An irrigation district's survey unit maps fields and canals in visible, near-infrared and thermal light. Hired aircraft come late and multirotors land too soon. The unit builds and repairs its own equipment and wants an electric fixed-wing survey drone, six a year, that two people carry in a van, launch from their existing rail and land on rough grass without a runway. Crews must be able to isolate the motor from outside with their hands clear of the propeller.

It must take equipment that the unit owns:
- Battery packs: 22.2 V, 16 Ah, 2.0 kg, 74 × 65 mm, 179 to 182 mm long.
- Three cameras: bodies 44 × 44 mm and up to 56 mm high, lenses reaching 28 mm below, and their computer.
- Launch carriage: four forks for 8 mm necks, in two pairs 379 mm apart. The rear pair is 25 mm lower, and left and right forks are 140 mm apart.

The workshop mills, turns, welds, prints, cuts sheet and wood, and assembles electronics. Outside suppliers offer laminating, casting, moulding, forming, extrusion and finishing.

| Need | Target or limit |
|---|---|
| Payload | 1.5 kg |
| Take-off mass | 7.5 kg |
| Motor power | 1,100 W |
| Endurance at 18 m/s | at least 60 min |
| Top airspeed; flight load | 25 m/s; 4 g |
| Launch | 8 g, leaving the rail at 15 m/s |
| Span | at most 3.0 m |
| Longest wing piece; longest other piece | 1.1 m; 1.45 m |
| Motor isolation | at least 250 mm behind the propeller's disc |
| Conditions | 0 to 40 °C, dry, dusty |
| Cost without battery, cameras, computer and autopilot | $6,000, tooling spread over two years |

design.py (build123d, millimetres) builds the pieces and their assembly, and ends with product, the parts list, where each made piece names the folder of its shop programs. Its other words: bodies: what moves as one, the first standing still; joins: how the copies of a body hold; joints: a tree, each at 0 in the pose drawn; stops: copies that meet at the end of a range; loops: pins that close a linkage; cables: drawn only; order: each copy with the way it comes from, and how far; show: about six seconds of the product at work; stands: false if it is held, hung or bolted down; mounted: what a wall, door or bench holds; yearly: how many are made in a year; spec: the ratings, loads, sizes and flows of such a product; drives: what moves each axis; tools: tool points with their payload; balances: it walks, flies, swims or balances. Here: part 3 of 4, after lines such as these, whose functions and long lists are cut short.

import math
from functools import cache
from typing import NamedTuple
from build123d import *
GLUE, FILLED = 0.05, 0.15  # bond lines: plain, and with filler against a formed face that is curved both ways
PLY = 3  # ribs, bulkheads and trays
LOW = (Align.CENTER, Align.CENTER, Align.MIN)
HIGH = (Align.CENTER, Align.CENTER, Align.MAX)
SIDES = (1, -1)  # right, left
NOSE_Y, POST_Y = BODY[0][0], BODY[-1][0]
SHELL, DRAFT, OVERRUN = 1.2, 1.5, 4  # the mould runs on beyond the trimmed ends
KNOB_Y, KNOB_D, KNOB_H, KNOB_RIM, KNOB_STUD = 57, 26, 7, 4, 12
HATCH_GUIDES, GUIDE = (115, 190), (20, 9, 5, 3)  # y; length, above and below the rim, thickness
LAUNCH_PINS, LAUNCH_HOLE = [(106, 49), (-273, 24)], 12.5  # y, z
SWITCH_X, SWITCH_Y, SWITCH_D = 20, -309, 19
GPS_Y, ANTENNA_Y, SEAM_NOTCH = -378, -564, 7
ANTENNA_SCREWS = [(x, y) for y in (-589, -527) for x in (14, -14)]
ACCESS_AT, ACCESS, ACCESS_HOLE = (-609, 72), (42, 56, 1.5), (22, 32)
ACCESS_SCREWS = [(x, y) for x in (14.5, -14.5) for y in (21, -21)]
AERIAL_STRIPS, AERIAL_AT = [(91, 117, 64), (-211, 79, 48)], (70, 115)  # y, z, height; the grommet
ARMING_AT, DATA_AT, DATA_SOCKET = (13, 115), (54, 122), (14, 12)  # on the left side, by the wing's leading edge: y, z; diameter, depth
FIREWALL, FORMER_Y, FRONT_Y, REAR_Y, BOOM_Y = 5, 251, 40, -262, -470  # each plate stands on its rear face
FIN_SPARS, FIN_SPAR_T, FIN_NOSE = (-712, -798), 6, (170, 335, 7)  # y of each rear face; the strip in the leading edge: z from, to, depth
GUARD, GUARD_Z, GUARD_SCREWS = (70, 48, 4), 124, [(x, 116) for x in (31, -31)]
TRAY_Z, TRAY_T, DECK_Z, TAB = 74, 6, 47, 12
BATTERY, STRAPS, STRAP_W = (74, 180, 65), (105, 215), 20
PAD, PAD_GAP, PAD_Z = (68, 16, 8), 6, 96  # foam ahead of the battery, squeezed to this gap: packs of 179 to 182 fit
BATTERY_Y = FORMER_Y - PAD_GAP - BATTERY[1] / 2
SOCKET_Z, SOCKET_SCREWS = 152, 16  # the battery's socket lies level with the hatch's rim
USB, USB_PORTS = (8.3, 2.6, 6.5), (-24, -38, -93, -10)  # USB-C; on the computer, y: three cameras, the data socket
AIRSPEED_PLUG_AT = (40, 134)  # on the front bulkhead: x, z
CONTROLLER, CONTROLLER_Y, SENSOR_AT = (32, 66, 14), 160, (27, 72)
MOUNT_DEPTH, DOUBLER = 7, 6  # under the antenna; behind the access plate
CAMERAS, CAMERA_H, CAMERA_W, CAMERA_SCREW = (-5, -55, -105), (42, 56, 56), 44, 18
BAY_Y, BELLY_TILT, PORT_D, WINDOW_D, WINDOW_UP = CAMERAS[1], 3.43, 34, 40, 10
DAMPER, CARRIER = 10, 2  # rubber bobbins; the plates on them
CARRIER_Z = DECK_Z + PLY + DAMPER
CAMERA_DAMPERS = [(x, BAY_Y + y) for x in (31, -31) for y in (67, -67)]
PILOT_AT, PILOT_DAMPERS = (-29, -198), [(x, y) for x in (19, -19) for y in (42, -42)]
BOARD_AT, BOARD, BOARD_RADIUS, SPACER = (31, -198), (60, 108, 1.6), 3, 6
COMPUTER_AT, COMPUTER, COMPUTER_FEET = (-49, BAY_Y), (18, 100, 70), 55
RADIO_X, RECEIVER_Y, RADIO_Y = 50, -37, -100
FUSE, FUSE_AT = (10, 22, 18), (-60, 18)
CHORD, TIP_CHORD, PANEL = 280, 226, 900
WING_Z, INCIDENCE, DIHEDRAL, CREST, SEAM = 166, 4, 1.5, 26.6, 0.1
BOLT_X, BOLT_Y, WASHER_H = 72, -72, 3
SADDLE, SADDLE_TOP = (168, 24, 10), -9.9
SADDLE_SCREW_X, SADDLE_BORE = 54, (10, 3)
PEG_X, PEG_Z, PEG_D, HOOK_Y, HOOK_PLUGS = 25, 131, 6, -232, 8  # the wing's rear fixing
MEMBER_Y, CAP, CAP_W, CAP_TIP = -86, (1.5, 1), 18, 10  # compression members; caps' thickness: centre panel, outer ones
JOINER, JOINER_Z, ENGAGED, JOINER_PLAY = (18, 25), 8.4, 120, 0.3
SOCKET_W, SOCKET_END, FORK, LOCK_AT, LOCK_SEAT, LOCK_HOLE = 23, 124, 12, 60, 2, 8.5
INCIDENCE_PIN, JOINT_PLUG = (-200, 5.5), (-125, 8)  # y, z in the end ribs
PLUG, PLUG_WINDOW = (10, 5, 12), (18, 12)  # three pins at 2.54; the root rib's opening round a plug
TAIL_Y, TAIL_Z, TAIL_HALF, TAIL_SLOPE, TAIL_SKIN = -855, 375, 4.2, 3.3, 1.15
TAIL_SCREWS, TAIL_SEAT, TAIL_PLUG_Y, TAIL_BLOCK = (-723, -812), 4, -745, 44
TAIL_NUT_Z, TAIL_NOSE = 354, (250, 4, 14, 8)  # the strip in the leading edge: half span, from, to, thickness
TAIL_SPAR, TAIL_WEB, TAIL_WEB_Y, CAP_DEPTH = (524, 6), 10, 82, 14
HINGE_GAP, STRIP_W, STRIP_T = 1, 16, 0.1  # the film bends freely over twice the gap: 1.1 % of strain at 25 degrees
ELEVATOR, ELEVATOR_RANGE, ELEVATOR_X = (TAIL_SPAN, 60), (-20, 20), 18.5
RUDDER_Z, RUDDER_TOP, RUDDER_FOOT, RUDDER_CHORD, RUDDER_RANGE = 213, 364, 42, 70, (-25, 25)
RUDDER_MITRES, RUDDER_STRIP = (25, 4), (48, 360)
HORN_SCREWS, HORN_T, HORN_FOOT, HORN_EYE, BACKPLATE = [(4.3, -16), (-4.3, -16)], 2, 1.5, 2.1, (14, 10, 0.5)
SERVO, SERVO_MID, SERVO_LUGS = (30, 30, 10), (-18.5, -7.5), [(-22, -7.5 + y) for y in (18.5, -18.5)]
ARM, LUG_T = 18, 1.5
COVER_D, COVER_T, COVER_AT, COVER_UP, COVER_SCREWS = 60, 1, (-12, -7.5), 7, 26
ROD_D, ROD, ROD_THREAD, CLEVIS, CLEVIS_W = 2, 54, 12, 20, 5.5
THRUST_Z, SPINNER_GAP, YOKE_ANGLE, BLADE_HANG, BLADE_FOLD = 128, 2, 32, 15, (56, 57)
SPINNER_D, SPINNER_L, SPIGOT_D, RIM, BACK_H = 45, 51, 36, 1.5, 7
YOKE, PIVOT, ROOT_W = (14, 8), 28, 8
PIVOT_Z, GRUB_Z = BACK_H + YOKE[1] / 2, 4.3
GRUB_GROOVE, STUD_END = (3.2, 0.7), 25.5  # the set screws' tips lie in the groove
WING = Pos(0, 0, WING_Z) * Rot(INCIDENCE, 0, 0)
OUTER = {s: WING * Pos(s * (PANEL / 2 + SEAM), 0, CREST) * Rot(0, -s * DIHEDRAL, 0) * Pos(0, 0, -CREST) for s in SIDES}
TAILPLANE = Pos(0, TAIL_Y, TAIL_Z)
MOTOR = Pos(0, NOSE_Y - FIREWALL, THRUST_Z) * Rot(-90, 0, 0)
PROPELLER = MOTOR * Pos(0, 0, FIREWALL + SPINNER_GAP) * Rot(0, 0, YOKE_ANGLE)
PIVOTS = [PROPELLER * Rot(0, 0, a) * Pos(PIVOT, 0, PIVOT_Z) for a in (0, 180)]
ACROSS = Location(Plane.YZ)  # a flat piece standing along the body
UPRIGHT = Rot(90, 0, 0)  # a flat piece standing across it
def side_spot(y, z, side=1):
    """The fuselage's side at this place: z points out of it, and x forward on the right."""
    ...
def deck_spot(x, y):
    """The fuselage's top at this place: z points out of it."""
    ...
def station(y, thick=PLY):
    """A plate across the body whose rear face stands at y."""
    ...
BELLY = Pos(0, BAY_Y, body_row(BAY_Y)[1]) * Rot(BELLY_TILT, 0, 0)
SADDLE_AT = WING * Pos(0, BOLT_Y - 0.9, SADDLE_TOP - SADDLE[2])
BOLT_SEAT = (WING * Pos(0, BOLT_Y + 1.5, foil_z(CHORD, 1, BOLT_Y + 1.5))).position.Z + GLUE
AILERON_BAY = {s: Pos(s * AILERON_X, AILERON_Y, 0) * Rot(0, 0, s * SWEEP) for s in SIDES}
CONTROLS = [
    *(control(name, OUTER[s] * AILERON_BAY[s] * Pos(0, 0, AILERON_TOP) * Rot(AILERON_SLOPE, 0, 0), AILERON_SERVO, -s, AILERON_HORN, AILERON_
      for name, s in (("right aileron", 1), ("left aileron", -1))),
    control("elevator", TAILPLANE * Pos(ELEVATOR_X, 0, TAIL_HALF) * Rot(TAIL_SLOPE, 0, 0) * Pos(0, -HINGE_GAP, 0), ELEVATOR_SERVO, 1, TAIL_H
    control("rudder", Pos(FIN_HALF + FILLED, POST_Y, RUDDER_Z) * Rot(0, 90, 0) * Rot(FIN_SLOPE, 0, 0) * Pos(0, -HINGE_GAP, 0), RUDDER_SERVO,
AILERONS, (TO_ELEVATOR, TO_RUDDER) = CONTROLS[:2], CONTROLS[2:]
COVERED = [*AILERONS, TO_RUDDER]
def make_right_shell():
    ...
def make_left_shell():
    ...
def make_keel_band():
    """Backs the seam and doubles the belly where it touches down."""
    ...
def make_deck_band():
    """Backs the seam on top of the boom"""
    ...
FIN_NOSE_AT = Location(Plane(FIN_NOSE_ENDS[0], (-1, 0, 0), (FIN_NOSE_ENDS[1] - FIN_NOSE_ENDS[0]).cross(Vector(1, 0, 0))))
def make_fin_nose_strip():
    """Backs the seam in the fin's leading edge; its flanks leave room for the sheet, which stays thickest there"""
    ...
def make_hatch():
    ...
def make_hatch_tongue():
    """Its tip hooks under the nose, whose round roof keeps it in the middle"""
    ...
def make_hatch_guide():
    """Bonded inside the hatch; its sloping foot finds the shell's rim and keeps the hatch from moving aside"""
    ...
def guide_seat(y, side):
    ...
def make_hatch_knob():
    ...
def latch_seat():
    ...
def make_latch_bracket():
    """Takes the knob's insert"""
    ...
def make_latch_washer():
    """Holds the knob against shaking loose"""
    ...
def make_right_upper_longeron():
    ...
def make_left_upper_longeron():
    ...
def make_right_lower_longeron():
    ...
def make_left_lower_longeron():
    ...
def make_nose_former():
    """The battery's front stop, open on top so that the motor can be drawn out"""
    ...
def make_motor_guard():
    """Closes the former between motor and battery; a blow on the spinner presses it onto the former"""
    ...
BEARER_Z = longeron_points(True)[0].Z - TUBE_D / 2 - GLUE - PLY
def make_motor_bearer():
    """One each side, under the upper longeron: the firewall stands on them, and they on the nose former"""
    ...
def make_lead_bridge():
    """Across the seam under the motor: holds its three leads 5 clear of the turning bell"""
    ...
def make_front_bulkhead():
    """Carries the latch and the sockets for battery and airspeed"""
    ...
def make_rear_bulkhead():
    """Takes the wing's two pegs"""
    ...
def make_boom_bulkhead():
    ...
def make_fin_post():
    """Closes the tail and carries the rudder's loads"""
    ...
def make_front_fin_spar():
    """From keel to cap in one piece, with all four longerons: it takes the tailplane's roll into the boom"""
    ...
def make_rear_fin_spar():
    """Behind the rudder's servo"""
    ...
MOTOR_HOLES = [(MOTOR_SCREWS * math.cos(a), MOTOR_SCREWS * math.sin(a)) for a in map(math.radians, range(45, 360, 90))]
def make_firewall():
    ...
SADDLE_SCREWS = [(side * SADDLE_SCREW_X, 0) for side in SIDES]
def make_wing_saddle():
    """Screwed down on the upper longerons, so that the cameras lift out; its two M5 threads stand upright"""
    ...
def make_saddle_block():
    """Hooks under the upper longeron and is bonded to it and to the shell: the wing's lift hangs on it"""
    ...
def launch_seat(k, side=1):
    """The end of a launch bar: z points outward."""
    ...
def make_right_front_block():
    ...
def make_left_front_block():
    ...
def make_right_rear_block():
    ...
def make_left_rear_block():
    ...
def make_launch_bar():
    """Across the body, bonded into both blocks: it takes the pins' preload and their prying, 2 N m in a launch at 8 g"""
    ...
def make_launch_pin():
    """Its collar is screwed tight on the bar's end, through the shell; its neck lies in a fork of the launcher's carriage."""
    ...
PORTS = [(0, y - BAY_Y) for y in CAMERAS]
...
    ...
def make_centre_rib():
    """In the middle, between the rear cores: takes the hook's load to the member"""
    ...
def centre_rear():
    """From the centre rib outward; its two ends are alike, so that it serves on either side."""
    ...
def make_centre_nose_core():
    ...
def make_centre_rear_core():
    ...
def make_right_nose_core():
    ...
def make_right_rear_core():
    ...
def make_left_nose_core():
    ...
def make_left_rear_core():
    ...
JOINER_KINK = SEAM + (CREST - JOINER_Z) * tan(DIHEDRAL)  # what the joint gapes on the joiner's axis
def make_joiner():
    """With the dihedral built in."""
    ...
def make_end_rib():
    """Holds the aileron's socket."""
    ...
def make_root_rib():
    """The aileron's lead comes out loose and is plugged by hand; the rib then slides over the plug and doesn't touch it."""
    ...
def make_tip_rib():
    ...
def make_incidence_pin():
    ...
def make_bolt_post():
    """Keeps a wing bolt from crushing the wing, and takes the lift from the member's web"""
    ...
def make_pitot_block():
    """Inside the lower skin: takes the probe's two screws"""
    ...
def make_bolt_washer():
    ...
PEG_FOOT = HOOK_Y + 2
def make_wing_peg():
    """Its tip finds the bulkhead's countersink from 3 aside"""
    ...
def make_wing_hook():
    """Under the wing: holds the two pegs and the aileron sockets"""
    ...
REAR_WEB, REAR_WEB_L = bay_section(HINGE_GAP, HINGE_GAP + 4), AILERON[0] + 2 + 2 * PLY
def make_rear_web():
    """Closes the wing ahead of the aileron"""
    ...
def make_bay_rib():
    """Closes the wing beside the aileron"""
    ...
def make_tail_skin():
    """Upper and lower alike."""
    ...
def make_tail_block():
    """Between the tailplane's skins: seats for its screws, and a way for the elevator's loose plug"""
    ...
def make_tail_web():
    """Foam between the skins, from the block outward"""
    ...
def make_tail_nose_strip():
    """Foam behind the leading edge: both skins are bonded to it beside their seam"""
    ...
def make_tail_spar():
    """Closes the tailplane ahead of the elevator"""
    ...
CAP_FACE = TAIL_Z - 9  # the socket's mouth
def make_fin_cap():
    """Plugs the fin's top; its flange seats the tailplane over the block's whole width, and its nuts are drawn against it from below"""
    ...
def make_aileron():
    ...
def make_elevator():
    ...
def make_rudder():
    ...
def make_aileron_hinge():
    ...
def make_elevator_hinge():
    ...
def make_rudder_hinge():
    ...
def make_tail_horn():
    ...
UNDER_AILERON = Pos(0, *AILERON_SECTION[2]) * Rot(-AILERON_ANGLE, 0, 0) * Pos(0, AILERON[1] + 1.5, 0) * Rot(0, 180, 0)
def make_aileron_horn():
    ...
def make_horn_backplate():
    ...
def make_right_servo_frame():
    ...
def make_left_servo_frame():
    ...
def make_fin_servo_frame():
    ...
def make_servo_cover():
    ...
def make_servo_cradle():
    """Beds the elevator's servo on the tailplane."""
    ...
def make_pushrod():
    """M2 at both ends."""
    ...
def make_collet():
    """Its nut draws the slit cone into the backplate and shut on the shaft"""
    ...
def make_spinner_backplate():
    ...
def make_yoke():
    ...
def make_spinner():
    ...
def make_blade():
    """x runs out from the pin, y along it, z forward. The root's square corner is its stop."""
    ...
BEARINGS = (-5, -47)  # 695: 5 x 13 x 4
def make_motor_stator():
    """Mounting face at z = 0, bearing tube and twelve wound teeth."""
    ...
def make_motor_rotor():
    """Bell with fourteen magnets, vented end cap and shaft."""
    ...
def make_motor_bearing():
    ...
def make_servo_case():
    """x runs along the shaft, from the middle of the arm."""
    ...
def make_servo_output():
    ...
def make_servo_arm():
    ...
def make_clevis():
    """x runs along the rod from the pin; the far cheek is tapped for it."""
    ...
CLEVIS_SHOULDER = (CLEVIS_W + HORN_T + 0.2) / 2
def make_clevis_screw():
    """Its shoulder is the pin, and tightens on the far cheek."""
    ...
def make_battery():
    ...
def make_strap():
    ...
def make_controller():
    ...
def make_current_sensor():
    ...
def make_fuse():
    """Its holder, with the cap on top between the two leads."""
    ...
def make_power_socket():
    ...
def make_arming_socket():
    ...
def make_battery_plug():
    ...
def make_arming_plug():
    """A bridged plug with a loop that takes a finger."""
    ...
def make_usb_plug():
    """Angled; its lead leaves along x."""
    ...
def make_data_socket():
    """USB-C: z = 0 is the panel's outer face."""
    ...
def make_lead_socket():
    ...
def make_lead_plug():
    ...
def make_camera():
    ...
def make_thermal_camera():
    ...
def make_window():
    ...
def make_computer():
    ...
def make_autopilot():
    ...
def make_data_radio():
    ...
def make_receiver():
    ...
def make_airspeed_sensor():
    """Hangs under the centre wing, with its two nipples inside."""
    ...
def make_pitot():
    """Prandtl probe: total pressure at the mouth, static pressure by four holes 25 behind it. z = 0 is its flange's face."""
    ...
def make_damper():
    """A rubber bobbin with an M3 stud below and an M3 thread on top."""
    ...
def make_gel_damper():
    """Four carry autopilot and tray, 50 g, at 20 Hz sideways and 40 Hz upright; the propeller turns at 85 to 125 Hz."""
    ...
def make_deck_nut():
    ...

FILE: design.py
def make_spacer():
    with BuildPart() as p:
        with BuildSketch():
            RegularPolygon(2.75, 6, major_radius=False)
        extrude(amount=SPACER)
        Cylinder(1.5, 4, align=HIGH)
        with Locations((0, 0, SPACER)):
            Cylinder(1.5, 5, align=HIGH, mode=Mode.SUBTRACT)
    return p.part


def make_gps():
    with BuildPart() as p:
        with BuildSketch():
            RectangleRounded(32, 40, 8)
        extrude(amount=12, taper=6)
        fillet(p.edges().group_by(Axis.Z)[-1], 4)
    return p.part


def make_switch():
    with BuildPart() as p:
        Cylinder(14, 5, align=LOW)
        chamfer(p.edges().sort_by(Axis.Z)[-1], 1.5)
        Cylinder(SWITCH_D / 2, 20, align=HIGH)
        with Locations((0, 0, 2)):
            Cylinder(11, 5, align=LOW, mode=Mode.SUBTRACT)
    return p.part


def make_switch_button():
    with BuildPart() as p:
        Cylinder(10.9, 6.5, align=LOW)
        fillet(p.edges().sort_by(Axis.Z)[-1], 1.5)
    return p.part


def make_antenna_socket():
    """SMA bulkhead socket, 1/4-36: z = 0 is its flange's bearing face."""
    with BuildPart() as p:
        Cylinder(6.35 / 2, 16, align=LOW)
        with BuildSketch():
            RegularPolygon(4.5, 6, major_radius=False)
        extrude(amount=-2)
        Cylinder(2, 9, align=HIGH)
    return p.part


def make_antenna():
    with BuildPart() as p:
        Cylinder(6.5, 18, align=LOW)
        with Locations(Pos(0, 0, 18)):
            Sphere(6.4)
            with Locations(Rot(7, 0, 0)):
                Cone(6, 2, 188, align=LOW)
        Cylinder(6.35 / 2, 10, align=LOW, mode=Mode.SUBTRACT)
    return p.part


def make_grommet():
    with BuildPart() as p:
        with BuildSketch(Plane.XZ):
            Polygon((1.5, 3), (1.5, -3), (3.5, -3), (4, -SHELL), (3, -SHELL), (3, 0), (6, 0), (6, 1.5), (3.5, 3), align=None)
        revolve(axis=Axis.Z)
    return p.part


# ======================================================================================== standard parts
def screw(d, length, head, high, key=0.0, domed=True):
    """The head bears on z = 0. key: its hexagon socket; without one, a cross recess."""
    with BuildPart() as p:
        Cylinder(head / 2, high, align=LOW)
        fillet(p.edges().sort_by(Axis.Z)[-1], min(0.8 * high, 0.28 * head) if domed else 0.1 * d)
        Cylinder(d / 2, length, align=HIGH)
        with BuildSketch(Plane.XY.offset(high)):
            if key:
                RegularPolygon(key / 2, 6, major_radius=False)
            else:
                Rectangle(0.55 * head, 0.13 * head)
                Rectangle(0.13 * head, 0.55 * head)
        extrude(amount=-0.55 * high, mode=Mode.SUBTRACT)
    return p.part


def countersunk_screw(d, length, head, key):
    with BuildPart() as p:
        Cone(d / 2, head / 2, (head - d) / 2, align=HIGH)
        Cylinder(d / 2, length, align=HIGH)
        with BuildSketch():
            RegularPolygon(key / 2, 6, major_radius=False)
        extrude(amount=-1.3, mode=Mode.SUBTRACT)
    return p.part


def set_screw(d, length, key):
    with BuildPart() as p:
        Cylinder(d / 2, length, align=HIGH)
        chamfer(p.edges().sort_by(Axis.Z)[0], 0.12 * d)
        with BuildSketch():
            RegularPolygon(key / 2, 6, major_radius=False)
        extrude(amount=-1.5, mode=Mode.SUBTRACT)
    return p.part


def nut(d, flats, high, collar=0.0):
    with BuildPart() as p:
        with BuildSketch():
            RegularPolygon(flats / 2, 6, major_radius=False)
        extrude(amount=high)
        if collar:
            Cylinder(0.47 * flats, high + collar, align=LOW)
        Cylinder(d / 2, 4 * high, mode=Mode.SUBTRACT)
    return p.part


def insert(d, length):
    with BuildPart() as p:
        Cylinder(d / 2 + 0.5, length, align=HIGH)
        Cylinder(d / 2, length, align=HIGH, mode=Mode.SUBTRACT)
    return p.part


# ======================================================================================== places
def spot(place, x=0, y=0, z=0):
    return [round(v, 3) for v in (place * Pos(x, y, z)).position]


def way(place, x=0, y=0, z=0):
    return [round(v, 5) for v in (place * Pos(x, y, z)).position - place.position]


OVER = Rot(180, 0, 0)
DECK = Pos(0, 0, DECK_Z + PLY)
KNOB = Pos(0, 0, 0.2) * Pos(deck_spot(0, KNOB_Y).position)
POWER_SOCKET = Pos(0, FRONT_Y, SOCKET_Z) * Rot(-90, 0, 0) * Rot(0, 0, 90)
ARMING_SOCKET = side_spot(*ARMING_AT, -1) * Pos(0, 0, -SHELL - GLUE) * Rot(0, 0, 90)
DATA_SEAT = side_spot(*DATA_AT, -1) * Pos(0, 0, GLUE)
CAMERA_PORTS = [Pos(0, y, CARRIER_Z + CARRIER + high) for y, high in zip(CAMERAS, CAMERA_H)]
COMPUTER_PORTS = [DECK * Pos(COMPUTER_AT[0], y, COMPUTER[2]) for y in USB_PORTS]
LAUNCH_SEATS = [launch_seat(k, s) for s in SIDES for k in (0, 1)]
SWITCHES = [deck_spot(s * SWITCH_X, SWITCH_Y) for s in SIDES]
ANTENNA = Pos(deck_spot(0, ANTENNA_Y).position)
GPS = deck_spot(0, GPS_Y) * Pos(0, 0, 0.18) * Rot(0.3, 0, 0)
ACCESS_SEAT = side_spot(*ACCESS_AT)
TAIL_PLUG = Pos(0, TAIL_PLUG_Y, CAP_FACE) * Rot(0, 0, 90)
JOINT_PLUGS = {s: WING * Pos(s * PANEL / 2, *JOINT_PLUG) * Rot(0, s * 90, 0) * Rot(0, 0, 90) for s in SIDES}
RUDDER_PLUG = ACCESS_SEAT * Pos(ACCESS[0] / 2 - PLUG[2], 0, -SHELL - GLUE - DOUBLER - PLUG[1] / 2) * Rot(0, -90, 0) * Rot(0, 0, 90)
AIRSPEED_PLUG = Pos(AIRSPEED_PLUG_AT[0], FRONT_Y - PLUG[1] / 2, AIRSPEED_PLUG_AT[1])
LEAD_PLUGS = [*JOINT_PLUGS.values(), *SADDLE_PLUGS, TAIL_PLUG, RUDDER_PLUG, AIRSPEED_PLUG]
LOCKS = [place * Pos(0, MEMBER_Y, LOCK_Z) * OVER for s in SIDES for place in (WING * Pos(s * (PANEL / 2 - LOCK_AT), 0), OUTER[s] * Pos(s * LOCK_AT, 0))]

if __name__ == "__main__":
    m2, m3, tapping = screw(2, 6, 3.8, 2, 1.5, False), screw(3, 6, 5.7, 1.65, 2), screw(2.2, 6.5, 4.2, 1.83)
    tip_rib, web, cap, tail_skin, lens_camera = make_tip_rib(), make_outer_web(), make_outer_cap(), make_tail_skin(), make_camera()

    def copies(piece, places):
        return [place * piece for place in places]

    assembly = Compound(children=[
        make_left_shell(),  # Left shell-1
        make_right_shell(),  # Right shell-1
        make_right_upper_longeron(),  # Right upper longeron-1
        make_left_upper_longeron(),  # Left upper longeron-1
        make_right_lower_longeron(),  # Right lower longeron-1
        make_left_lower_longeron(),  # Left lower longeron-1
        MOTOR * make_firewall(),  # Firewall-1
        station(FORMER_Y) * make_nose_former(),  # Nose former-1
        *copies(make_motor_bearer(), [Pos(0, 0, BEARER_Z), Pos(0, 0, BEARER_Z + PLY) * Rot(0, 180, 0)]),  # Motor bearer
        station(FORMER_Y + PLY, GUARD[2]) * make_motor_guard(),  # Motor guard-1
        *copies(countersunk_screw(3, 8, 6.72, 2), [station(FORMER_Y) * Pos(*at, PLY) for at in GUARD_SCREWS]),  # Guard screw
        make_lead_bridge(),  # Lead bridge-1
        make_keel_band(),  # Keel band-1
        make_deck_band(),  # Deck band-1
        FIN_NOSE_AT * make_fin_nose_strip(),  # Fin nose strip-1
        station(FRONT_Y) * make_front_bulkhead(),  # Front bulkhead-1
        station(REAR_Y) * make_rear_bulkhead(),  # Rear bulkhead-1
        station(BOOM_Y) * make_boom_bulkhead(),  # Boom bulkhead-1
        station(POST_Y) * make_fin_post(),  # Fin post-1
        station(FIN_SPARS[0], FIN_SPAR_T) * make_front_fin_spar(),  # Front fin spar-1
        station(FIN_SPARS[1], FIN_SPAR_T) * make_rear_fin_spar(),  # Rear fin spar-1
        make_fin_cap(),  # Fin cap-1
        *copies(nut(4, 7, 3.2), [Pos(0, y, TAIL_NUT_Z) * OVER * Rot(0, 0, 90) for y in TAIL_SCREWS]),  # Tail nut
        Pos(0, 0, TRAY_Z) * make_battery_tray(),  # Battery tray-1
        Pos(0, FRONT_Y + PLY, TRAY_Z + TRAY_T) * make_battery_stop(),  # Battery stop-1
        Pos(0, FORMER_Y, PAD_Z) * UPRIGHT * make_battery_pad(),  # Battery pad-1
        Pos(0, CONTROLLER_Y + 7, TRAY_Z) * UPRIGHT * make_controller_stirrup(),  # Controller stirrup-1
        Pos(0, 0, DECK_Z) * make_equipment_deck(),  # Equipment deck-1
        *copies(make_deck_nut(), [Pos(*at, DECK_Z) for at in DECK_THREADS]),  # Deck nut
        SADDLE_AT * make_wing_saddle(),  # Wing saddle-1
        *copies(make_saddle_block(), [SADDLE_AT, SADDLE_AT * Rot(0, 0, 180)]),  # Saddle block

        *copies(insert(5, 8), [SADDLE_AT * Pos(at) for at in SADDLE_SCREWS]),  # Saddle insert
        *copies(screw(5, 16, 9.5, 2.75, 3), [SADDLE_AT * Pos(*at, SADDLE[2] - SADDLE_BORE[1]) for at in SADDLE_SCREWS]),  # Saddle screw
        make_right_front_block(),  # Right front block-1
        make_right_rear_block(),  # Right rear block-1
        make_left_front_block(),  # Left front block-1
        make_left_rear_block(),  # Left rear block-1
        *copies(make_launch_bar(), [Pos(0, *at) * Rot(0, 90, 0) for at in LAUNCH_PINS]),  # Launch bar
        *copies(make_launch_pin(), LAUNCH_SEATS),  # Launch pin
        make_wear_strip(),  # Wear strip-1
        make_tail_skid(),  # Tail skid-1
        BELLY * Pos(0, 0, WINDOW_FOOT) * make_window_frame(),  # Window frame-1
        BELLY * Pos(*PORTS[0], WINDOW_UP) * make_window(),  # Thermal window-1
        *copies(make_window(), [BELLY * Pos(*at, WINDOW_UP) for at in PORTS[1:]]),  # Window
        make_hatch(),  # Hatch-1
        make_hatch_tongue(),  # Hatch tongue-1
        *copies(make_hatch_guide(), [guide_seat(y, s) for s in SIDES for y in HATCH_GUIDES]),  # Hatch guide
        KNOB * make_hatch_knob(),  # Hatch knob-1
        latch_seat() * make_latch_bracket(),  # Latch bracket-1
        latch_seat() * make_latch_washer(),  # Latch washer-1
        latch_seat() * insert(4, 6),  # Insert-1
        ACCESS_SEAT * Pos(0, 0, GLUE) * make_access_plate(),  # Access plate-1
        ACCESS_SEAT * Pos(0, 0, -SHELL - GLUE - DOUBLER) * make_access_doubler(),  # Access doubler-1
        *copies(screw(2.2, 9.5, 4.2, 1.83), [ACCESS_SEAT * Pos(x, y, ACCESS[2] + GLUE) for x, y in ACCESS_SCREWS]),  # Access screw
        side_spot(*AERIAL_STRIPS[0][:2]) * make_front_aerial_strip(),  # Front aerial strip-1
        side_spot(*AERIAL_STRIPS[1][:2]) * make_rear_aerial_strip(),  # Rear aerial strip-1
        side_spot(*AERIAL_AT) * make_grommet(),  # Grommet-1
        make_antenna_mount(),  # Antenna mount-1
        *copies(tapping, [deck_spot(x, y) for x, y in ANTENNA_SCREWS]),  # Antenna screw
        ANTENNA * Pos(0, 0, -MOUNT_DEPTH) * make_antenna_socket(),  # Antenna socket-1
        ANTENNA * Pos(0, 0, 0.1) * make_antenna(),  # Antenna-1
        GPS * make_gps(),  # Satellite receiver-1
        *copies(make_switch(), SWITCHES),  # Switch
        *copies(make_switch_button(), [at * Pos(0, 0, 2) for at in SWITCHES]),  # Switch button
        *copies(nut(SWITCH_D, 22, 3), [at * Pos(0, 0, -SHELL - 0.1) * OVER for at in SWITCHES]),  # Switch nut

        Pos(0, BATTERY_Y, TRAY_Z + TRAY_T) * make_battery(),  # Battery-1
        *copies(make_strap(), [Pos(0, y, TRAY_Z + (BATTERY[2] + TRAY_T) / 2) for y in STRAPS]),  # Battery strap
        POWER_SOCKET * make_power_socket(),  # Power socket-1
        ARMING_SOCKET * make_arming_socket(),  # Arming socket-1
        *copies(m3, [at * Pos(0, s * SOCKET_SCREWS, wall) for at, wall in ((POWER_SOCKET, PLY), (ARMING_SOCKET, SHELL + GLUE)) for s in SIDES]),  # Socket screw
        ARMING_SOCKET * make_arming_plug(),  # Arming plug-1
        POWER_SOCKET * make_battery_plug(),  # Battery plug-1
        DATA_SEAT * make_data_socket(),  # Data socket-1
        *copies(make_usb_plug(), CAMERA_PORTS + COMPUTER_PORTS),  # USB plug
        Pos(0, CONTROLLER_Y, TRAY_Z) * OVER * make_controller(),  # Motor controller-1
        Pos(*SENSOR_AT, TRAY_Z) * OVER * make_current_sensor(),  # Current sensor-1
        DECK * Pos(FUSE_AT) * make_fuse(),  # Fuse-1
        *copies(make_damper(), [DECK * Pos(at) for at in CAMERA_DAMPERS]),  # Damper
        *copies(make_gel_damper(), [DECK * Pos(at) for at in shifted(PILOT_DAMPERS, PILOT_AT)]),  # Gel damper
        *copies(m3, [Pos(*at, CARRIER_Z + CARRIER) for at in DAMPERS]),  # Damper screw
        Pos(0, 0, CARRIER_Z) * make_camera_frame(),  # Camera frame-1
        Pos(0, CAMERAS[0], CARRIER_Z + CARRIER) * make_thermal_camera(),  # Thermal camera-1
        Pos(0, CAMERAS[1], CARRIER_Z + CARRIER) * lens_camera,  # Colour camera-1
        Pos(0, CAMERAS[2], CARRIER_Z + CARRIER) * lens_camera,  # Infrared camera-1
        *copies(m3, [Pos(*at, CARRIER_Z) * OVER for at in CAMERA_SCREWS]),  # Camera screw
        DECK * Pos(COMPUTER_AT) * make_computer(),  # Payload computer-1
        *copies(m3, [DECK * Pos(*at, 2) for at in COMPUTER_SCREWS]),  # Computer screw
        Pos(*PILOT_AT, CARRIER_Z) * make_autopilot_tray(),  # Autopilot tray-1
        Pos(*PILOT_AT, CARRIER_Z + CARRIER) * make_autopilot(),  # Autopilot-1
        *copies(make_spacer(), [DECK * Pos(at) for at in SPACERS]),  # Spacer
        DECK * Pos(*BOARD_AT, SPACER) * make_power_board(),  # Power board-1
        *copies(m3, [DECK * Pos(*at, SPACER + BOARD[2]) for at in SPACERS]),  # Board screw
        DECK * Pos(RADIO_X, RADIO_Y) * make_data_radio(),  # Data radio-1
        DECK * Pos(RADIO_X, RECEIVER_Y) * make_receiver(),  # Receiver-1

        MOTOR * make_motor_stator(),  # Motor stator-1
        MOTOR * make_motor_rotor(),  # Motor rotor-1
        *copies(make_motor_bearing(), [MOTOR * Pos(0, 0, z) for z in BEARINGS]),  # Motor bearing
        *copies(countersunk_screw(3, 10, 6.72, 2), [MOTOR * Pos(*at, FIREWALL) for at in MOTOR_HOLES]),  # Motor screw
        PROPELLER * make_collet(),  # Collet-1
        PROPELLER * make_spinner_backplate(),  # Spinner backplate-1
        PROPELLER * Pos(0, 0, PIVOT_Z) * make_yoke(),  # Yoke-1
        PROPELLER * Pos(0, 0, BACK_H + YOKE[1]) * nut(8, 13, 6.8, 2.4),  # Propeller nut-1
        PROPELLER * make_spinner(),  # Spinner-1
        *copies(set_screw(3, 4, 1.5), [PROPELLER * Pos(0, 0, GRUB_Z) * Rot(s * 90, 0, 0) * Pos(0, 0, SPIGOT_D / 2 - GRUB_GROOVE[1] + 4) for s in SIDES]),  # Spinner screw
        *copies(make_blade(), [at * Rot(0, BLADE_HANG, 0) for at in PIVOTS]),  # Blade
        *copies(screw(3, 20, 5.5, 3, 2.5, False), [at * Rot(-90, 0, 0) * Pos(0, 0, YOKE[0] / 2) for at in PIVOTS]),  # Blade screw
        *copies(nut(3, 5.5, 2.4, 1.6), [at * Rot(90, 0, 0) * Pos(0, 0, YOKE[0] / 2) for at in PIVOTS]),  # Blade nut

        WING * make_centre_lower_skin(),  # Centre lower skin-1
        WING * make_centre_upper_skin(),  # Centre upper skin-1
        OUTER[1] * make_right_lower_skin(),  # Right lower skin-1
        OUTER[1] * make_right_upper_skin(),  # Right upper skin-1
        OUTER[-1] * make_left_lower_skin(),  # Left lower skin-1
        OUTER[-1] * make_left_upper_skin(),  # Left upper skin-1
        WING * along_member(1) * Pos(0, PLY / 2) * UPRIGHT * make_centre_web(),  # Centre web-1
        *copies(make_centre_cap(), [WING * cap_place(side, 1, False) for side in SIDES]),  # Centre cap
        *copies(web, [OUTER[s] * along_member(s) * Pos(0, PLY / 2) * UPRIGHT for s in SIDES]),  # Outer web
        *copies(cap, [OUTER[s] * cap_place(side, s, True) for s in SIDES for side in SIDES]),  # Outer cap
        *copies(make_centre_socket(), [WING * Pos(s * PANEL / 2, 0) * along_member(-s) for s in SIDES]),  # Centre socket
        *copies(make_outer_socket(), [OUTER[s] * along_member(s) for s in SIDES]),  # Outer socket
        WING * Pos(-PLY / 2, 0) * ACROSS * make_centre_rib(),  # Centre rib-1
        WING * make_centre_nose_core(),  # Centre nose core-1
        *copies(make_centre_rear_core(), [WING * Pos(s * (centre_rear().ends[1] + PLY / 2), 0) for s in SIDES]),  # Centre rear core
        OUTER[1] * make_right_nose_core(),  # Right nose core-1
        OUTER[1] * make_right_rear_core(),  # Right rear core-1
        OUTER[-1] * make_left_nose_core(),  # Left nose core-1
        OUTER[-1] * make_left_rear_core(),  # Left rear core-1
        *copies(make_joiner(), [WING * Pos(s * (PANEL + JOINER_KINK) / 2, MEMBER_Y + JOINER[0] / 2, JOINER_Z) * Rot(0, -s * DIHEDRAL / 2, 0) * UPRIGHT for s in SIDES]),  # Joiner
        *copies(screw(4, 12, 7.6, 2.2, 2.5), LOCKS),  # Lock screw
        *copies(make_end_rib(), [WING * Pos(s * (PANEL - PLY) / 2 - PLY / 2, 0) * ACROSS for s in SIDES]),  # End rib
        *copies(make_root_rib(), [OUTER[s] * Pos((s - 1) * PLY / 2, 0) * ACROSS for s in SIDES]),  # Root rib
        *copies(tip_rib, [OUTER[s] * Pos(s * (PANEL - PLY / 2) - PLY / 2, 0) * ACROSS for s in SIDES]),  # Tip rib
        *copies(make_incidence_pin(), [OUTER[s] * Pos(s * PLY, *INCIDENCE_PIN) * Rot(0, -s * 90, 0) for s in SIDES]),  # Incidence pin
        *copies(make_rear_web(), [OUTER[s] * AILERON_BAY[s] for s in SIDES]),  # Rear web
        *copies(make_bay_rib(), [OUTER[s] * AILERON_BAY[s] * Pos(end * (REAR_WEB_L - PLY) / 2 - PLY / 2, 0) * ACROSS for s in SIDES for end in SIDES]),  # Bay rib
        *copies(make_bolt_post(), [WING * Pos(s * BOLT_X, 0) for s in SIDES]),  # Bolt post
        *copies(make_bolt_washer(), [Pos(s * BOLT_X, BOLT_Y, BOLT_SEAT) for s in SIDES]),  # Bolt washer
        *copies(screw(5, 50, 9.5, 2.75, 3), [Pos(s * BOLT_X, BOLT_Y, BOLT_SEAT + WASHER_H) for s in SIDES]),  # Wing bolt
        make_wing_hook(),  # Wing hook-1
        *copies(make_wing_peg(), [Pos(s * PEG_X, PEG_FOOT, PEG_Z) * UPRIGHT for s in SIDES]),  # Wing peg
        WING * PITOT_AT * make_pitot_block(),  # Pitot block-1
        WING * PITOT_AT * make_pitot(),  # Pitot tube-1
        *copies(screw(2.2, 9.5, 4.2, 1.83), [WING * at for at in PITOT_FIXINGS]),  # Pitot screw
        WING * AIRSPEED_AT * make_airspeed_sensor(),  # Airspeed sensor-1
        *copies(make_lead_socket(), LEAD_PLUGS),  # Lead socket
        *copies(make_lead_plug(), LEAD_PLUGS),  # Lead plug

        *copies(tail_skin, [TAILPLANE, TAILPLANE * Rot(0, 180, 0)]),  # Tail skin
        TAILPLANE * make_tail_block(),  # Tail block-1
        *copies(make_tail_web(), [TAILPLANE * Rot(0, a, 0) * Pos(0, TAIL_WEB_Y + TAIL_WEB / 2) * UPRIGHT for a in (0, 180)]),  # Tail web
        TAILPLANE * Pos(0, 0, -TAIL_NOSE[3] / 2) * make_tail_nose_strip(),  # Tail nose strip-1
        TAILPLANE * make_tail_spar(),  # Tail spar-1
        *copies(screw(4, 30, 7.6, 2.2, 2.5), [Pos(0, y, TAIL_Z + TAIL_SEAT) for y in TAIL_SCREWS]),  # Tail screw

        *copies(make_aileron(), [c.hinge for c in AILERONS]),  # Aileron
        TO_ELEVATOR.hinge * make_elevator(),  # Elevator-1
        TO_RUDDER.hinge * make_rudder(),  # Rudder-1
        *copies(make_aileron_hinge(), [c.hinge for c in AILERONS]),  # Aileron hinge
        TO_ELEVATOR.hinge * Pos(-ELEVATOR_X, 0) * make_elevator_hinge(),  # Elevator hinge-1
        TO_RUDDER.hinge * Pos(RUDDER_Z - sum(RUDDER_STRIP) / 2, 0) * make_rudder_hinge(),  # Rudder hinge-1
        *copies(make_aileron_horn(), [c.hinge * UNDER_AILERON for c in AILERONS]),  # Aileron horn
        *copies(make_horn_backplate(), [c.hinge for c in AILERONS]),  # Horn backplate
        *copies(screw(2.2, 16, 4.2, 1.83), [c.hinge * Pos(*at, BACKPLATE[2]) for c in AILERONS for at in HORN_SCREWS]),  # Aileron horn screw
        *copies(make_tail_horn(), [c.hinge for c in CONTROLS[2:]]),  # Tail horn
        *copies(tapping, [c.hinge * Pos(*at, HORN_FOOT) for c in CONTROLS[2:] for at in HORN_SCREWS]),  # Tail horn screw
        AILERONS[0].unit * make_right_servo_frame(),  # Right servo frame-1
        AILERONS[1].unit * make_left_servo_frame(),  # Left servo frame-1
        TO_RUDDER.unit * make_fin_servo_frame(),  # Fin servo frame-1
        TO_ELEVATOR.unit * make_servo_cradle(),  # Servo cradle-1
        *copies(make_servo_case(), [c.case for c in CONTROLS]),  # Servo case
        *copies(make_servo_output(), [c.arm for c in CONTROLS]),  # Servo output
        *copies(make_servo_arm(), [c.arm for c in CONTROLS]),  # Servo arm
        *copies(m2, [c.arm * Pos(HORN_T / 2, 0) * Rot(0, 90, 0) for c in CONTROLS]),  # Arm screw
        *copies(tapping, [c.unit * Pos(c.hand * x, y, LUG_T / 2) for c in CONTROLS for x, y in SERVO_LUGS]),  # Servo screw
        *copies(make_servo_cover(), [c.cover * Rot(0, 90 - 90 * c.hand, 0) * Pos(0, 0, -COVER_T / 2) for c in COVERED]),  # Servo cover
        *copies(tapping, [c.cover * Pos(0, s * COVER_SCREWS, COVER_T / 2) for c in COVERED for s in SIDES]),  # Cover screw
        *copies(make_pushrod(), [c.rod for c in CONTROLS]),  # Pushrod
        *copies(make_clevis(), [pin for c in CONTROLS for pin in c.pins]),  # Clevis
        *copies(nut(2, 4, 1.6), [pin * Pos(CLEVIS, 0) * Rot(0, 90, 0) for c in CONTROLS for pin in c.pins]),  # Rod nut
        *copies(make_clevis_screw(), [pin * Pos(0, CLEVIS_W / 2) * Rot(-90, 0, 0) for c in CONTROLS for pin in c.pins]),  # Clevis screw
    ])


# ======================================================================================== the product
WHITE, RED, BLACK, BARE = "#f2f3f5 paint", "#6e1a22 paint", "black plastic", "aluminium"
LAMINATE, ALLOY = "phenolic laminate", "aluminium 6061-T6"
MADE = {
    ("ABS", WHITE): ["Left shell", "Right shell", "Centre lower skin", "Centre upper skin", "Right lower skin", "Right upper skin",
                     "Left lower skin", "Left upper skin", "Tail skin"],
    ("ABS", "#3b3b3f paint"): ["Hatch"],
    ("ABS", BLACK): ["Access plate", "Servo cover"],
    (ALLOY, "black anodised aluminium"): ["Right upper longeron", "Left upper longeron", "Right lower longeron", "Left lower longeron", "Hatch knob", "Bolt washer"],
    (ALLOY, BARE): ["Incidence pin", "Spinner backplate", "Spinner", "Launch bar"],
    ("aluminium 7075-T6", BARE): ["Yoke", "Launch pin", "Centre cap", "Outer cap", "Wing peg"],
    (LAMINATE, "#26262a plastic"): ["Firewall", "Wing saddle", "Joiner", "Equipment deck", "Camera frame", "Autopilot tray", "Motor bearer", "Motor guard"],
    ("PC", "#f2f3f5 plastic"): ["Wear strip"],
    ("plywood", "plywood"): ["Nose former", "Front bulkhead", "Rear bulkhead", "Boom bulkhead", "Fin post", "Battery tray", "Battery stop", "Access doubler",
                             "Centre web", "Outer web", "Centre rib", "End rib", "Root rib", "Tip rib", "Bay rib", "Front fin spar", "Rear fin spar"],
    ("spruce", "spruce"): ["Rear web", "Tail spar"],
    ("foam", "#e9e6d8 plastic"): ["Tail web", "Tail nose strip", "Centre nose core", "Centre rear core", "Right nose core", "Right rear core",
                                  "Left nose core", "Left rear core"],
    ("foam", "#3a3a3c plastic"): ["Battery pad"],
    ("rubber EPDM", "black rubber"): ["Latch washer"],
    ("ASA", BLACK): ["Right front block", "Right rear block", "Left front block", "Left rear block", "Window frame", "Hatch tongue", "Latch bracket",
                     "Front aerial strip", "Rear aerial strip", "Antenna mount", "Saddle block", "Centre socket", "Outer socket",
                     "Bolt post", "Pitot block", "Wing hook", "Right servo frame", "Left servo frame", "Fin servo frame",
                     "Hatch guide", "Lead bridge", "Controller stirrup"],
    ("ASA", "white plastic"): ["Fin cap", "Tail block", "Servo cradle", "Aileron horn", "Tail horn", "Keel band", "Deck band",
                               "Fin nose strip", "Tail skid"],
    ("cedar", WHITE): ["Aileron"],
    ("cedar", RED): ["Elevator", "Rudder"],
    ("PET", "#f2f3f5 plastic"): ["Aileron hinge"],
    ("PET", "clear"): ["Elevator hinge", "Rudder hinge"],
    ("stainless steel 304", "stainless steel"): ["Pushrod", "Horn backplate"],
    ("FR4", "green plastic"): ["Power board"]}
STANDARD = {
    "ISO7380 M3x6": ["Socket screw", "Damper screw", "Camera screw", "Computer screw", "Board screw"],
    "TAPPING 2.2x9.5": ["Access screw", "Pitot screw"], "TAPPING 2.2x6.5": ["Antenna screw", "Tail horn screw", "Servo screw", "Cover screw"],
    "TAPPING 2.2x16": ["Aileron horn screw"], "ISO4762 M2x6": ["Arm screw"], "ISO4032 M2": ["Rod nut"], "ISO10642 M3x10": ["Motor screw"],
    "ISO4026 M3x4": ["Spinner screw"], "ISO4762 M3x20": ["Blade screw"], "ISO10511 M3": ["Blade nut"], "ISO7040 M8": ["Propeller nut"],
    "ISO7380 M4x12": ["Lock screw"], "ISO7380 M4x30": ["Tail screw"], "ISO7380 M5x16": ["Saddle screw"], "ISO7380 M5x50": ["Wing bolt"],
    "ISO4032 M4": ["Tail nut"], "ISO10642 M3x8": ["Guard screw"], "INSERT M4x6": ["Insert"], "INSERT M5x8": ["Saddle insert"]}
PITCHES = {1.6: 0.35, 2: 0.4, 3: 0.5, 6.35: 0.706, 8: 1.25, SWITCH_D: 1}


def thread(male, d, start, end):
    return {"male": male, "d": d, "pitch": PITCHES[d], "from": list(start), "to": list(end)}


def unit(name, finish, grams, *threads, material="ABS"):
    return {"bought": name, "finish": finish, "material": material, "grams": grams, **({"threads": list(threads)} if threads else {})}


OUTRUNNER = "brushless outrunner motor 42 x 56, 400 rpm/V, 22.2 V 1100 W"
THIN_SERVO = "digital thin wing servo 30 x 30 x 10, 6 V 1.2 A, 0.6 N m, metal gears 300:1"
PUSH_SWITCH = "latching push switch 19 mm, 36 V 5 A"
STUD_AND_THREAD = lambda top: (thread(True, 3, (0, 0, 0), (0, 0, -4)), thread(False, 3, (0, 0, top), (0, 0, top - 5)))
FLANGE_THREADS = [thread(False, 3, (0, s * SOCKET_SCREWS, 0), (0, s * SOCKET_SCREWS, -4)) for s in SIDES]
CAMERA_THREADS = [thread(False, 3, (s * CAMERA_SCREW, s * CAMERA_SCREW, 0), (s * CAMERA_SCREW, s * CAMERA_SCREW, 6)) for s in SIDES]
BOUGHT = {
    "Motor stator": unit(OUTRUNNER, "copper", 165, *(thread(False, 3, (*at, 0), (*at, -7)) for at in MOTOR_HOLES), material=ALLOY),
    "Motor rotor": unit(OUTRUNNER, "blackened steel", 110, material="steel C45"),
    "Motor bearing": unit(OUTRUNNER, "steel", 2.5, material="bearing steel 100Cr6"),
    "Collet": unit("collet clamp propeller adapter 5 mm, M8", BARE, 3, thread(True, 8, (0, 0, STUD_END), (0, 0, BACK_H + 4)), material=ALLOY),
    "Blade": unit("folding propeller blade 13 x 10, 8 mm root", "#a3a39b plastic", 10, material="PA6-GF30"),
    "Motor controller": unit("brushless motor controller 25 V 80 A with brake", "#1f3f8f plastic", 80),
    "Battery": unit("lithium-polymer battery 6S 22.2 V 16 Ah with balance plug, thermistor and a protection board that cuts charging only", "#2d2f36 plastic", 2000),
    "Battery strap": unit("hook-and-loop strap 20 x 400", "#b3261e plastic", 5, material="fabric"),
    "Power socket": unit("XT90 panel connector, 90 A", "#e8b400 plastic", 12, *FLANGE_THREADS, material="PA6"),
    "Arming socket": unit("EC5 panel connector, 120 A", "#1f3f8f plastic", 12, *FLANGE_THREADS, material="PA6"),
    "Battery plug": unit("XT90-S anti-spark plug, 90 A", "#e8b400 plastic", 8, material="PA6"),
    "Arming plug": unit("EC5 anti-spark arming plug with pull loop, 120 A", "#c0281e plastic", 14, material="PA6"),
    "USB plug": unit("angled USB-C plug", BLACK, 3, material="PA6"),
    "Data socket": unit("sealed USB-C panel socket", BLACK, 4, material="PA6"),
    "Fuse": unit("mini blade fuse 7.5 A 32 V in an in-line holder", BLACK, 6, material="PA6"),
    "Current sensor": unit("Hall current sensor 100 A", BLACK, 18),
    "Autopilot": unit("flight controller with inertial sensors and barometer, 5 V 2 W", "#3a3d44 plastic", 38),
    "Data radio": unit("data radio 900 MHz, 5 V 1 W", "#8b9096 plastic", 22),
    "Receiver": unit("radio control receiver 2.4 GHz, 5 V", BLACK, 14),
    "Airspeed sensor": unit("differential pressure sensor with total and static port, analogue, 5 V", "#1f3f8f plastic", 4),
    "Pitot tube": unit("pitot-static probe 6 x 128 with stem and flange", BARE, 11, material=ALLOY),
    "Satellite receiver": unit("GNSS receiver with patch antenna and compass, 5 V", "#26262a plastic", 22),
    "Antenna": unit("rod antenna 900 MHz, SMA", BLACK, 20, thread(False, 6.35, (0, 0, 0), (0, 0, 10))),
    "Antenna socket": unit("SMA bulkhead socket 1/4-36", "brass", 4, thread(True, 6.35, (0, 0, 0), (0, 0, 16)), material="brass C360"),
    "Switch": unit(PUSH_SWITCH, BLACK, 9, thread(True, SWITCH_D, (0, 0, 0), (0, 0, -12)), material="PA6"),
    "Switch button": unit(PUSH_SWITCH, "#a3222c plastic", 2, material="PA6"),
    "Switch nut": unit("panel nut M19 x 1", BLACK, 1, thread(False, SWITCH_D, (0, 0, 0), (0, 0, 3)), material="PA6"),
    "Grommet": unit("rubber grommet 3 x 6", "black rubber", 0.4, material="rubber EPDM"),
    "Lead socket": unit("servo lead socket, 3 pins at 2.54, keyed and latching, 3 A", BLACK, 1, material="PA6"),
    "Lead plug": unit("servo lead plug, 3 pins at 2.54, keyed and latching, 3 A", BLACK, 1, material="PA6"),
    "Colour camera": unit("machine vision camera 12 MP with lens, 5 V 3 W", "black paint", 270, *CAMERA_THREADS, material=ALLOY),
    "Infrared camera": unit("near-infrared machine vision camera 12 MP with lens, 5 V 3 W", "black paint", 270, *CAMERA_THREADS, material=ALLOY),
    "Thermal camera": unit("thermal camera 640 x 480 with lens, 5 V 1.5 W", "#5b5f66 paint", 170, *CAMERA_THREADS, material=ALLOY),
    "Window": unit("optical glass window 40 x 2", "clear", 6, material="glass"),
    "Thermal window": unit("germanium window 40 x 2", "#4a4d52 plastic", 13, material="glass"),
    "Payload computer": unit("fanless payload computer with disk, 12 V 12 W", "#7d828a paint", 260, material=ALLOY),
    "Damper": unit("anti-vibration bobbin 10 x 10, M3", "black rubber", 2.5, *STUD_AND_THREAD(DAMPER), material="rubber NR"),
    "Gel damper": unit("silicone gel bobbin 10 x 10, M3, 0.8 N/mm upright and 0.2 N/mm sideways", "#d9dde0 plastic", 1.8, *STUD_AND_THREAD(DAMPER), material="silicone"),
    "Deck nut": unit("broaching nut M3 for laminate, 4.2 hole", "zinc steel", 0.3, thread(False, 3, (0, 0, 1.5), (0, 0, -1.5)), material="mild steel S235"),
    "Spacer": unit("hexagon spacer M3 x 6, male-female", "brass", 1.2, *STUD_AND_THREAD(SPACER), material="brass C360"),
    "Servo case": unit(THIN_SERVO, "#2a2a2e plastic", 22),
    "Servo output": unit(THIN_SERVO, "brass", 3, thread(False, 2, (0, 0, 0), (-7, 0, 0)), material="brass C360"),
    "Servo arm": unit("servo arm 18 mm, 25 teeth", "white plastic", 0.6, material="PA6"),
    "Clevis": unit("clevis M2", "zinc steel", 1.2, thread(False, 2, (CLEVIS, 0, 0), (10.5, 0, 0)),
                   thread(False, 1.6, (0, -HORN_T / 2 - 0.1, 0), (0, -CLEVIS_W / 2, 0)), material="mild steel S235"),
    "Clevis screw": unit("screw pin 2 mm, M1.6, as sold with the M2 clevis", "stainless steel", 0.2, thread(True, 1.6, (0, 0, -CLEVIS_SHOULDER), (0, 0, -CLEVIS_W)), material="stainless steel 304")}

PIECES = {name: {"folder": name.lower().replace(" ", "_"), "material": material, "finish": finish} for (material, finish), names in MADE.items() for name in names}
PIECES |= {name: {"bought": standard} for standard, names in STANDARD.items() for name in names} | BOUGHT
PIECES["Wing bolt"]["finish"] = "blackened steel"
for name in ("Aileron hinge", "Elevator hinge", "Rudder hinge"):
    PIECES[name]["flexible"] = True


def each(name, *numbers):
    return [f"{name}-{n}" for n in numbers]


def pair(name, k):
    """The two copies of a piece that belong to the k-th place, counted from 1."""
    return each(name, 2 * k - 1, 2 * k)


def bond(copy, *others):
    return [[copy, other, "glue"] for other in others]


def put(copies, start=(0, 0, 1), travel=60, **more):
    copies = [copies] if isinstance(copies, str) else copies
    return {"put": copies, **more} if "path" in more or "in_place" in more else {"put": copies, "from": list(start), "travel": travel, **more}


def group(name, first, *steps):
    return {"group": name, "steps": [{"put": [first] if isinstance(first, str) else first}, *steps]}


# The four controls in the order of CONTROLS: surface, hinge strip, horn, its screws, the servo's seat
SURFACES = [("Aileron-1", "Aileron hinge-1", "Aileron horn-1", [*pair("Aileron horn screw", 1), "Horn backplate-1"], "Right servo frame-1"),
            ("Aileron-2", "Aileron hinge-2", "Aileron horn-2", [*pair("Aileron horn screw", 2), "Horn backplate-2"], "Left servo frame-1"),
            ("Elevator-1", "Elevator hinge-1", "Tail horn-1", pair("Tail horn screw", 1), "Servo cradle-1"),
            ("Rudder-1", "Rudder hinge-1", "Tail horn-2", pair("Tail horn screw", 2), "Fin servo frame-1")]
HANDS = [(1, "Right", 1), (2, "Left", -1)]
SHELLS, CENTRE_SKINS, TAIL_SKINS = ["Right shell-1", "Left shell-1"], ["Centre upper skin-1", "Centre lower skin-1"], each("Tail skin", 1, 2)
LONGERONS = [f"{hand} {level} longeron-1" for level in ("upper", "lower") for hand in ("Right", "Left")]
RIGHT, LEFT, AHEAD, AFT, UP, DOWN = (1, 0, 0), (-1, 0, 0), (0, 1, 0), (0, -1, 0), (0, 0, 1), (0, 0, -1)
WING_UP = way(WING, z=1)

BODIES = {"airframe": [], "propeller": ["Motor rotor-1", "Collet-1", "Spinner backplate-1", "Yoke-1", "Propeller nut-1", "Spinner-1",
                                        *each("Spinner screw", 1, 2), *each("Blade screw", 1, 2), *each("Blade nut", 1, 2)]}
JOINTS = [{"name": "propeller", "type": "hinge", "on": "airframe", "moves": "propeller", "at": spot(MOTOR), "axis": AHEAD}]
# 1.1 N m is 46 A. The motor has no brake of its own: its controller shorts the windings.
DRIVES = [{"joint": "propeller", "by": ["Motor stator-1", "Motor rotor-1"], "rated": 1.1, "peak": 1.5, "speed": 45000, "brake": False}]
LOOPS, STOPS = [], []
for k, at in enumerate(PIVOTS, 1):  # speed throws the blades open; the wind folds them until they lie on the nose, here with the yoke as drawn
    BODIES[f"blade {k}"] = [f"Blade-{k}"]
    JOINTS.append({"name": f"blade {k}", "type": "hinge", "on": "propeller", "moves": f"blade {k}", "at": spot(at), "axis": way(at, y=1),
                   "range": [-BLADE_HANG, BLADE_FOLD[k - 1]], "holds_by": "load"})
    STOPS += [{"joint": f"blade {k}", "at": at, "between": [f"Blade-{k}", other]}
              for at, other in ((-BLADE_HANG, "Yoke-1"), (BLADE_FOLD[k - 1], ("Right shell-1", "Hatch-1")[k - 1]))]

for k, (c, (leaf, strip, lever, fixings, _)) in enumerate(zip(CONTROLS, SURFACES), 1):
    servo, rod, axis = f"{c.name} servo", f"{c.name} rod", way(c.hinge, 1)
    BODIES |= {c.name: [leaf, lever, *fixings], servo: [f"Servo output-{k}", f"Servo arm-{k}", f"Arm screw-{k}"],
               rod: [f"Pushrod-{k}", *pair("Rod nut", k), *pair("Clevis", k), *pair("Clevis screw", k)]}
    JOINTS += [{"name": c.name, "type": "hinge", "on": "airframe", "moves": c.name, "at": spot(c.hinge, z=STRIP_T / 2), "axis": axis, "range": c.travel, "flexes": strip},
               {"name": servo, "type": "hinge", "on": "airframe", "moves": servo, "at": spot(c.unit), "axis": axis},
               {"name": rod, "type": "hinge", "on": servo, "moves": rod, "at": spot(c.pins[0]), "axis": axis}]
    LOOPS.append({"between": [rod, c.name], "at": spot(c.pins[1]), "axis": axis})
    leverage = math.hypot(*c.horn) / ARM  # the servo gives 0.4 N m steadily, 0.6 at stall, and 400 degrees a second; hinge film and the rod's slant take the rest
    DRIVES.append({"joint": c.name, "by": [f"Servo case-{k}", f"Servo output-{k}"], "rated": round(0.4 * leverage - 0.06, 2),
                   "peak": round(0.6 * leverage - 0.09, 2), "speed": round(400 / leverage, -1), "brake": False})

DECK_NUTS, CENTRE_CAPS = each("Deck nut", *range(1, len(DECK_THREADS) + 1)), each("Centre cap", 1, 2)
CENTRE_CORES, FIN_FRAMES = ["Centre nose core-1", *each("Centre rear core", 1, 2)], ["Front fin spar-1", "Rear fin spar-1", "Fin post-1"]
BANDS = ["Keel band-1", "Deck band-1", "Fin nose strip-1", "Lead bridge-1"]
USB_HOSTS = ["Thermal camera-1", "Colour camera-1", "Infrared camera-1", *["Payload computer-1"] * len(USB_PORTS)]
JOINS = [
    *bond(*SHELLS), *(j for c in LONGERONS for j in bond(c, SHELLS[c.startswith("Left")])),
    *(j for c in ("Firewall-1", "Nose former-1", "Front bulkhead-1", "Rear bulkhead-1", "Boom bulkhead-1", "Equipment deck-1", *FIN_FRAMES, "Fin cap-1",
                  "Window frame-1", "Wear strip-1", "Tail skid-1", "Antenna mount-1", *BANDS) for j in bond(c, *SHELLS)),
    *(j for k, hand, _ in HANDS for j in bond(f"Motor bearer-{k}", f"{hand} shell-1", f"{hand} upper longeron-1", "Firewall-1", "Nose former-1")),
    *bond("Fin cap-1", *FIN_FRAMES, *each("Tail nut", 1, 2)), *bond("Battery pad-1", "Nose former-1"), *bond("Controller stirrup-1", "Battery tray-1"),
    *bond("Front bulkhead-1", "Lead socket-7"), *bond("Data socket-1", "Left shell-1"), *bond("Access doubler-1", "Lead socket-6"),
    *bond("Battery tray-1", "Front bulkhead-1", "Nose former-1", "Battery stop-1"), *bond("Equipment deck-1", "Front bulkhead-1", "Rear bulkhead-1"),
    *bond("Latch bracket-1", "Front bulkhead-1", "Latch washer-1"), *bond("Hatch-1", "Hatch tongue-1", *each("Hatch guide", 1, 2, 3, 4)),
    *bond("Window frame-1", "Thermal window-1", *each("Window", 1, 2)), *bond("Antenna socket-1", "Antenna mount-1"),
    *bond("Right shell-1", "Access doubler-1", "Front aerial strip-1", "Rear aerial strip-1", "Fin servo frame-1"),
    *(j for k, hand, _ in HANDS for n, end in enumerate(("front", "rear"), 1)
      for j in bond(f"{hand} {end} block-1", f"{hand} shell-1", f"{hand} lower longeron-1", f"Launch bar-{n}")),
    *(j for k, hand, _ in HANDS for j in bond(f"Saddle block-{k}", f"{hand} shell-1", f"{hand} upper longeron-1")),
    *([c, "Equipment deck-1", "press"] for c in DECK_NUTS), ["Collet-1", "Motor rotor-1", "clamp"],
    *bond(*CENTRE_SKINS), *bond("Centre web-1", *CENTRE_CAPS), *(j for c, s in zip(CENTRE_CAPS, CENTRE_SKINS) for j in bond(c, s)),
    *bond("Centre rib-1", "Centre web-1", *CENTRE_SKINS, *CENTRE_CORES[1:]), *(j for c in CENTRE_CORES for j in bond(c, *CENTRE_SKINS)),
    *bond("Wing hook-1", CENTRE_SKINS[1], *each("Wing peg", 1, 2), *each("Lead socket", 3, 4)), *bond("Pitot block-1", CENTRE_SKINS[1]),
    *bond(*TAIL_SKINS), *(j for c in ("Tail block-1", "Tail spar-1", "Tail nose strip-1", *each("Tail web", 1, 2)) for j in bond(c, *TAIL_SKINS)),
    *bond("Lead socket-5", "Fin cap-1"), *bond("Servo cradle-1", TAIL_SKINS[0]),
    *bond("Elevator hinge-1", TAIL_SKINS[0], "Elevator-1"), *bond("Rudder hinge-1", "Right shell-1", "Rudder-1"),
    *(j for leaf, _, lever, *_ in SURFACES[2:] for j in bond(lever, leaf)),
    *bond("Battery tray-1", "Motor controller-1", "Current sensor-1"), *bond("Equipment deck-1", "Fuse-1", "Data radio-1", "Receiver-1"),
    *bond("Airspeed sensor-1", CENTRE_SKINS[1]), *bond("Autopilot-1", "Autopilot tray-1"), *bond("Satellite receiver-1", *SHELLS),
    *([f"Saddle insert-{k}", f"Saddle block-{k}", "press"] for k in (1, 2)), ["Insert-1", "Latch bracket-1", "press"],
    ["Arming plug-1", "Arming socket-1", "press"], ["Battery plug-1", "Power socket-1", "press"],
    *([f"Lead plug-{k}", f"Lead socket-{k}", "press"] for k in range(1, len(LEAD_PLUGS) + 1)), *([f"USB plug-{k}", c, "press"] for k, c in enumerate(USB_HOSTS, 1)),
    *([strap, c, "tie"] for strap in each("Battery strap", 1, 2) for c in ("Battery-1", "Battery tray-1"))]
for k, hand, _ in HANDS:
    skins, caps = [f"{hand} upper skin-1", f"{hand} lower skin-1"], pair("Outer cap", k)
    JOINS += [*bond(*skins), *bond(f"Outer web-{k}", *caps, f"Tip rib-{k}"), *(j for c, s in zip(caps, skins) for j in bond(c, s)),
              *(j for c in (f"End rib-{k}", f"Bolt post-{k}") for j in bond(c, *CENTRE_SKINS)), *bond(f"Bolt post-{k}", "Centre web-1"),
              *(j for c in (f"Root rib-{k}", f"Tip rib-{k}", f"Rear web-{k}", *pair("Bay rib", k), f"{hand} nose core-1", f"{hand} rear core-1") for j in bond(c, *skins)),
              *bond(f"Centre socket-{k}", "Centre web-1", *CENTRE_CAPS, f"End rib-{k}"), *bond(f"Outer socket-{k}", f"Outer web-{k}", *caps, f"Root rib-{k}"),
              *bond(f"Root rib-{k}", f"Incidence pin-{k}"), *bond(f"End rib-{k}", f"Lead socket-{k}"),
              *bond(f"{hand} servo frame-1", skins[1]), *bond(f"Aileron hinge-{k}", skins[0], f"Aileron-{k}")]


def fit_control(k):
    """Surface, hinge, horn, servo, cover and rod of the k-th control."""
    c, (leaf, strip, lever, fixings, _) = CONTROLS[k - 1], SURFACES[k - 1]
    out, face, shaft = way(c.unit, z=1), way(c.hinge, z=1), way(c.arm, 1)
    cover = COVERED.index(c) + 1 if c in COVERED else 0
    return [put(leaf, way(c.hinge, y=-1), 40), put(strip, face, 20), put(lever, out, 40), *(put(f, face, 25) for f in fixings[::-1]),
            group(f"{c.name} servo", [f"Servo case-{k}", f"Servo output-{k}"], put(f"Servo arm-{k}", shaft, 15), put(f"Arm screw-{k}", shaft, 15)),
            put(f"@{c.name} servo", out, 30), put(pair("Servo screw", k), out, 25),
            *([put(f"Servo cover-{cover}", out, 30), put(pair("Cover screw", cover), out, 15)] if cover else []),
            group(f"{c.name} rod", f"Pushrod-{k}", *(put(end, way(pin, -1), 25) for name in ("Rod nut", "Clevis") for end, pin in zip(pair(name, k), c.pins))),
            put(f"@{c.name} rod", out, 25), put(pair("Clevis screw", k), shaft, 15)]


def half_shell(k, hand, s):
    """A fuselage half with what is bonded into its corners."""
    inward, switch = (-s, 0, 0), SWITCHES[k - 1]
    return [put([f"{hand} upper longeron-1", f"{hand} lower longeron-1"], inward, 90), put(f"Motor bearer-{k}", inward, 60),
            put([f"{hand} front block-1", f"{hand} rear block-1"], path=[[-s * 0.5, 0, 5], [-s * 90, 0, 0]]),
            group(f"{hand} saddle block", f"Saddle block-{k}", put(f"Saddle insert-{k}", WING_UP, 20)), put(f"@{hand} saddle block", inward, 90),
            put([f"Switch-{k}", f"Switch button-{k}"], way(switch, z=1), 40), put(f"Switch nut-{k}", path=[way(switch, z=-22), [-s * 60, 0, 0]])]


def outer_panel(k, hand, s):
    up, out = way(OUTER[s], z=1), way(OUTER[s], s)
    return [group(f"{hand} root rib", f"Root rib-{k}", put(f"Incidence pin-{k}", out, 20)),
            group(f"{hand} panel", f"{hand} lower skin-1", put(f"{hand} servo frame-1", way(AILERONS[k - 1].unit, z=-1)),
                  put(f"@{hand} root rib", up), put(f"Outer cap-{2 * k}", up), put(f"Outer socket-{k}", up),
                  put(f"Outer web-{k}", up), put(f"Outer cap-{2 * k - 1}", up), put(f"Rear web-{k}", up), put(pair("Bay rib", k), up),
                  put([f"{hand} nose core-1", f"{hand} rear core-1"], up), put(f"{hand} upper skin-1", up), put(f"Tip rib-{k}", out, 20), *fit_control(k))]


# Motor, spinner, arm and clevis screws, rod nuts, launch pins and all machine screws on the deck go in with thread locker.
# The boom's fixed leads and the hoses are laid before the shells and skins are closed. Each servo comes with its own lead and plug,
# which a draw cord pulls through its frame: to the panel's root, to the access plate, or into the fin cap.
ORDER = [
    {"put": ["Left shell-1"]}, *half_shell(*HANDS[1]),
    put("Arming socket-1", way(ARMING_SOCKET, z=-1), 40), put(each("Socket screw", 3, 4), way(ARMING_SOCKET, z=1), 20),
    put("Data socket-1", way(DATA_SEAT, z=1), 20),
    group("latch", "Latch bracket-1", put("Insert-1", UP, 15), put("Latch washer-1", UP, 15)),
    group("deck", "Equipment deck-1", put(DECK_NUTS, DOWN, 10)),
    group("frame", "Front bulkhead-1", put(["Power socket-1", "Lead socket-7"], AFT, 30), put(each("Socket screw", 1, 2), AHEAD, 20), put("@latch", AHEAD, 30),
          put("@deck", AFT, 30), put("Rear bulkhead-1", AFT, 30), put("Battery tray-1", AHEAD, 30), put("Nose former-1", AHEAD, 30),
          put("Battery stop-1", path=[[0, 40, 0], [0, 0, 30]]), put("Battery pad-1", AFT, 20), put("Controller stirrup-1", DOWN, 20)),
    group("windows", "Window frame-1", put(["Thermal window-1", *each("Window", 1, 2)], way(BELLY, z=1), 20)),
    group("fin cap", "Fin cap-1", put("Lead socket-5", UP, 25), put(each("Tail nut", 1, 2), DOWN, 15)),
    group("antenna mount", "Antenna mount-1", put("Antenna socket-1", DOWN, 25)),
    *(put(c, RIGHT, 150) for c in ("@windows", "@frame", "Boom bulkhead-1", "Firewall-1", *FIN_FRAMES, "@fin cap", "@antenna mount", *BANDS)),
    put(each("Launch bar", 1, 2), RIGHT, 150), group("doubler", "Access doubler-1", put("Lead socket-6", way(ACCESS_SEAT, z=-1), 15)),
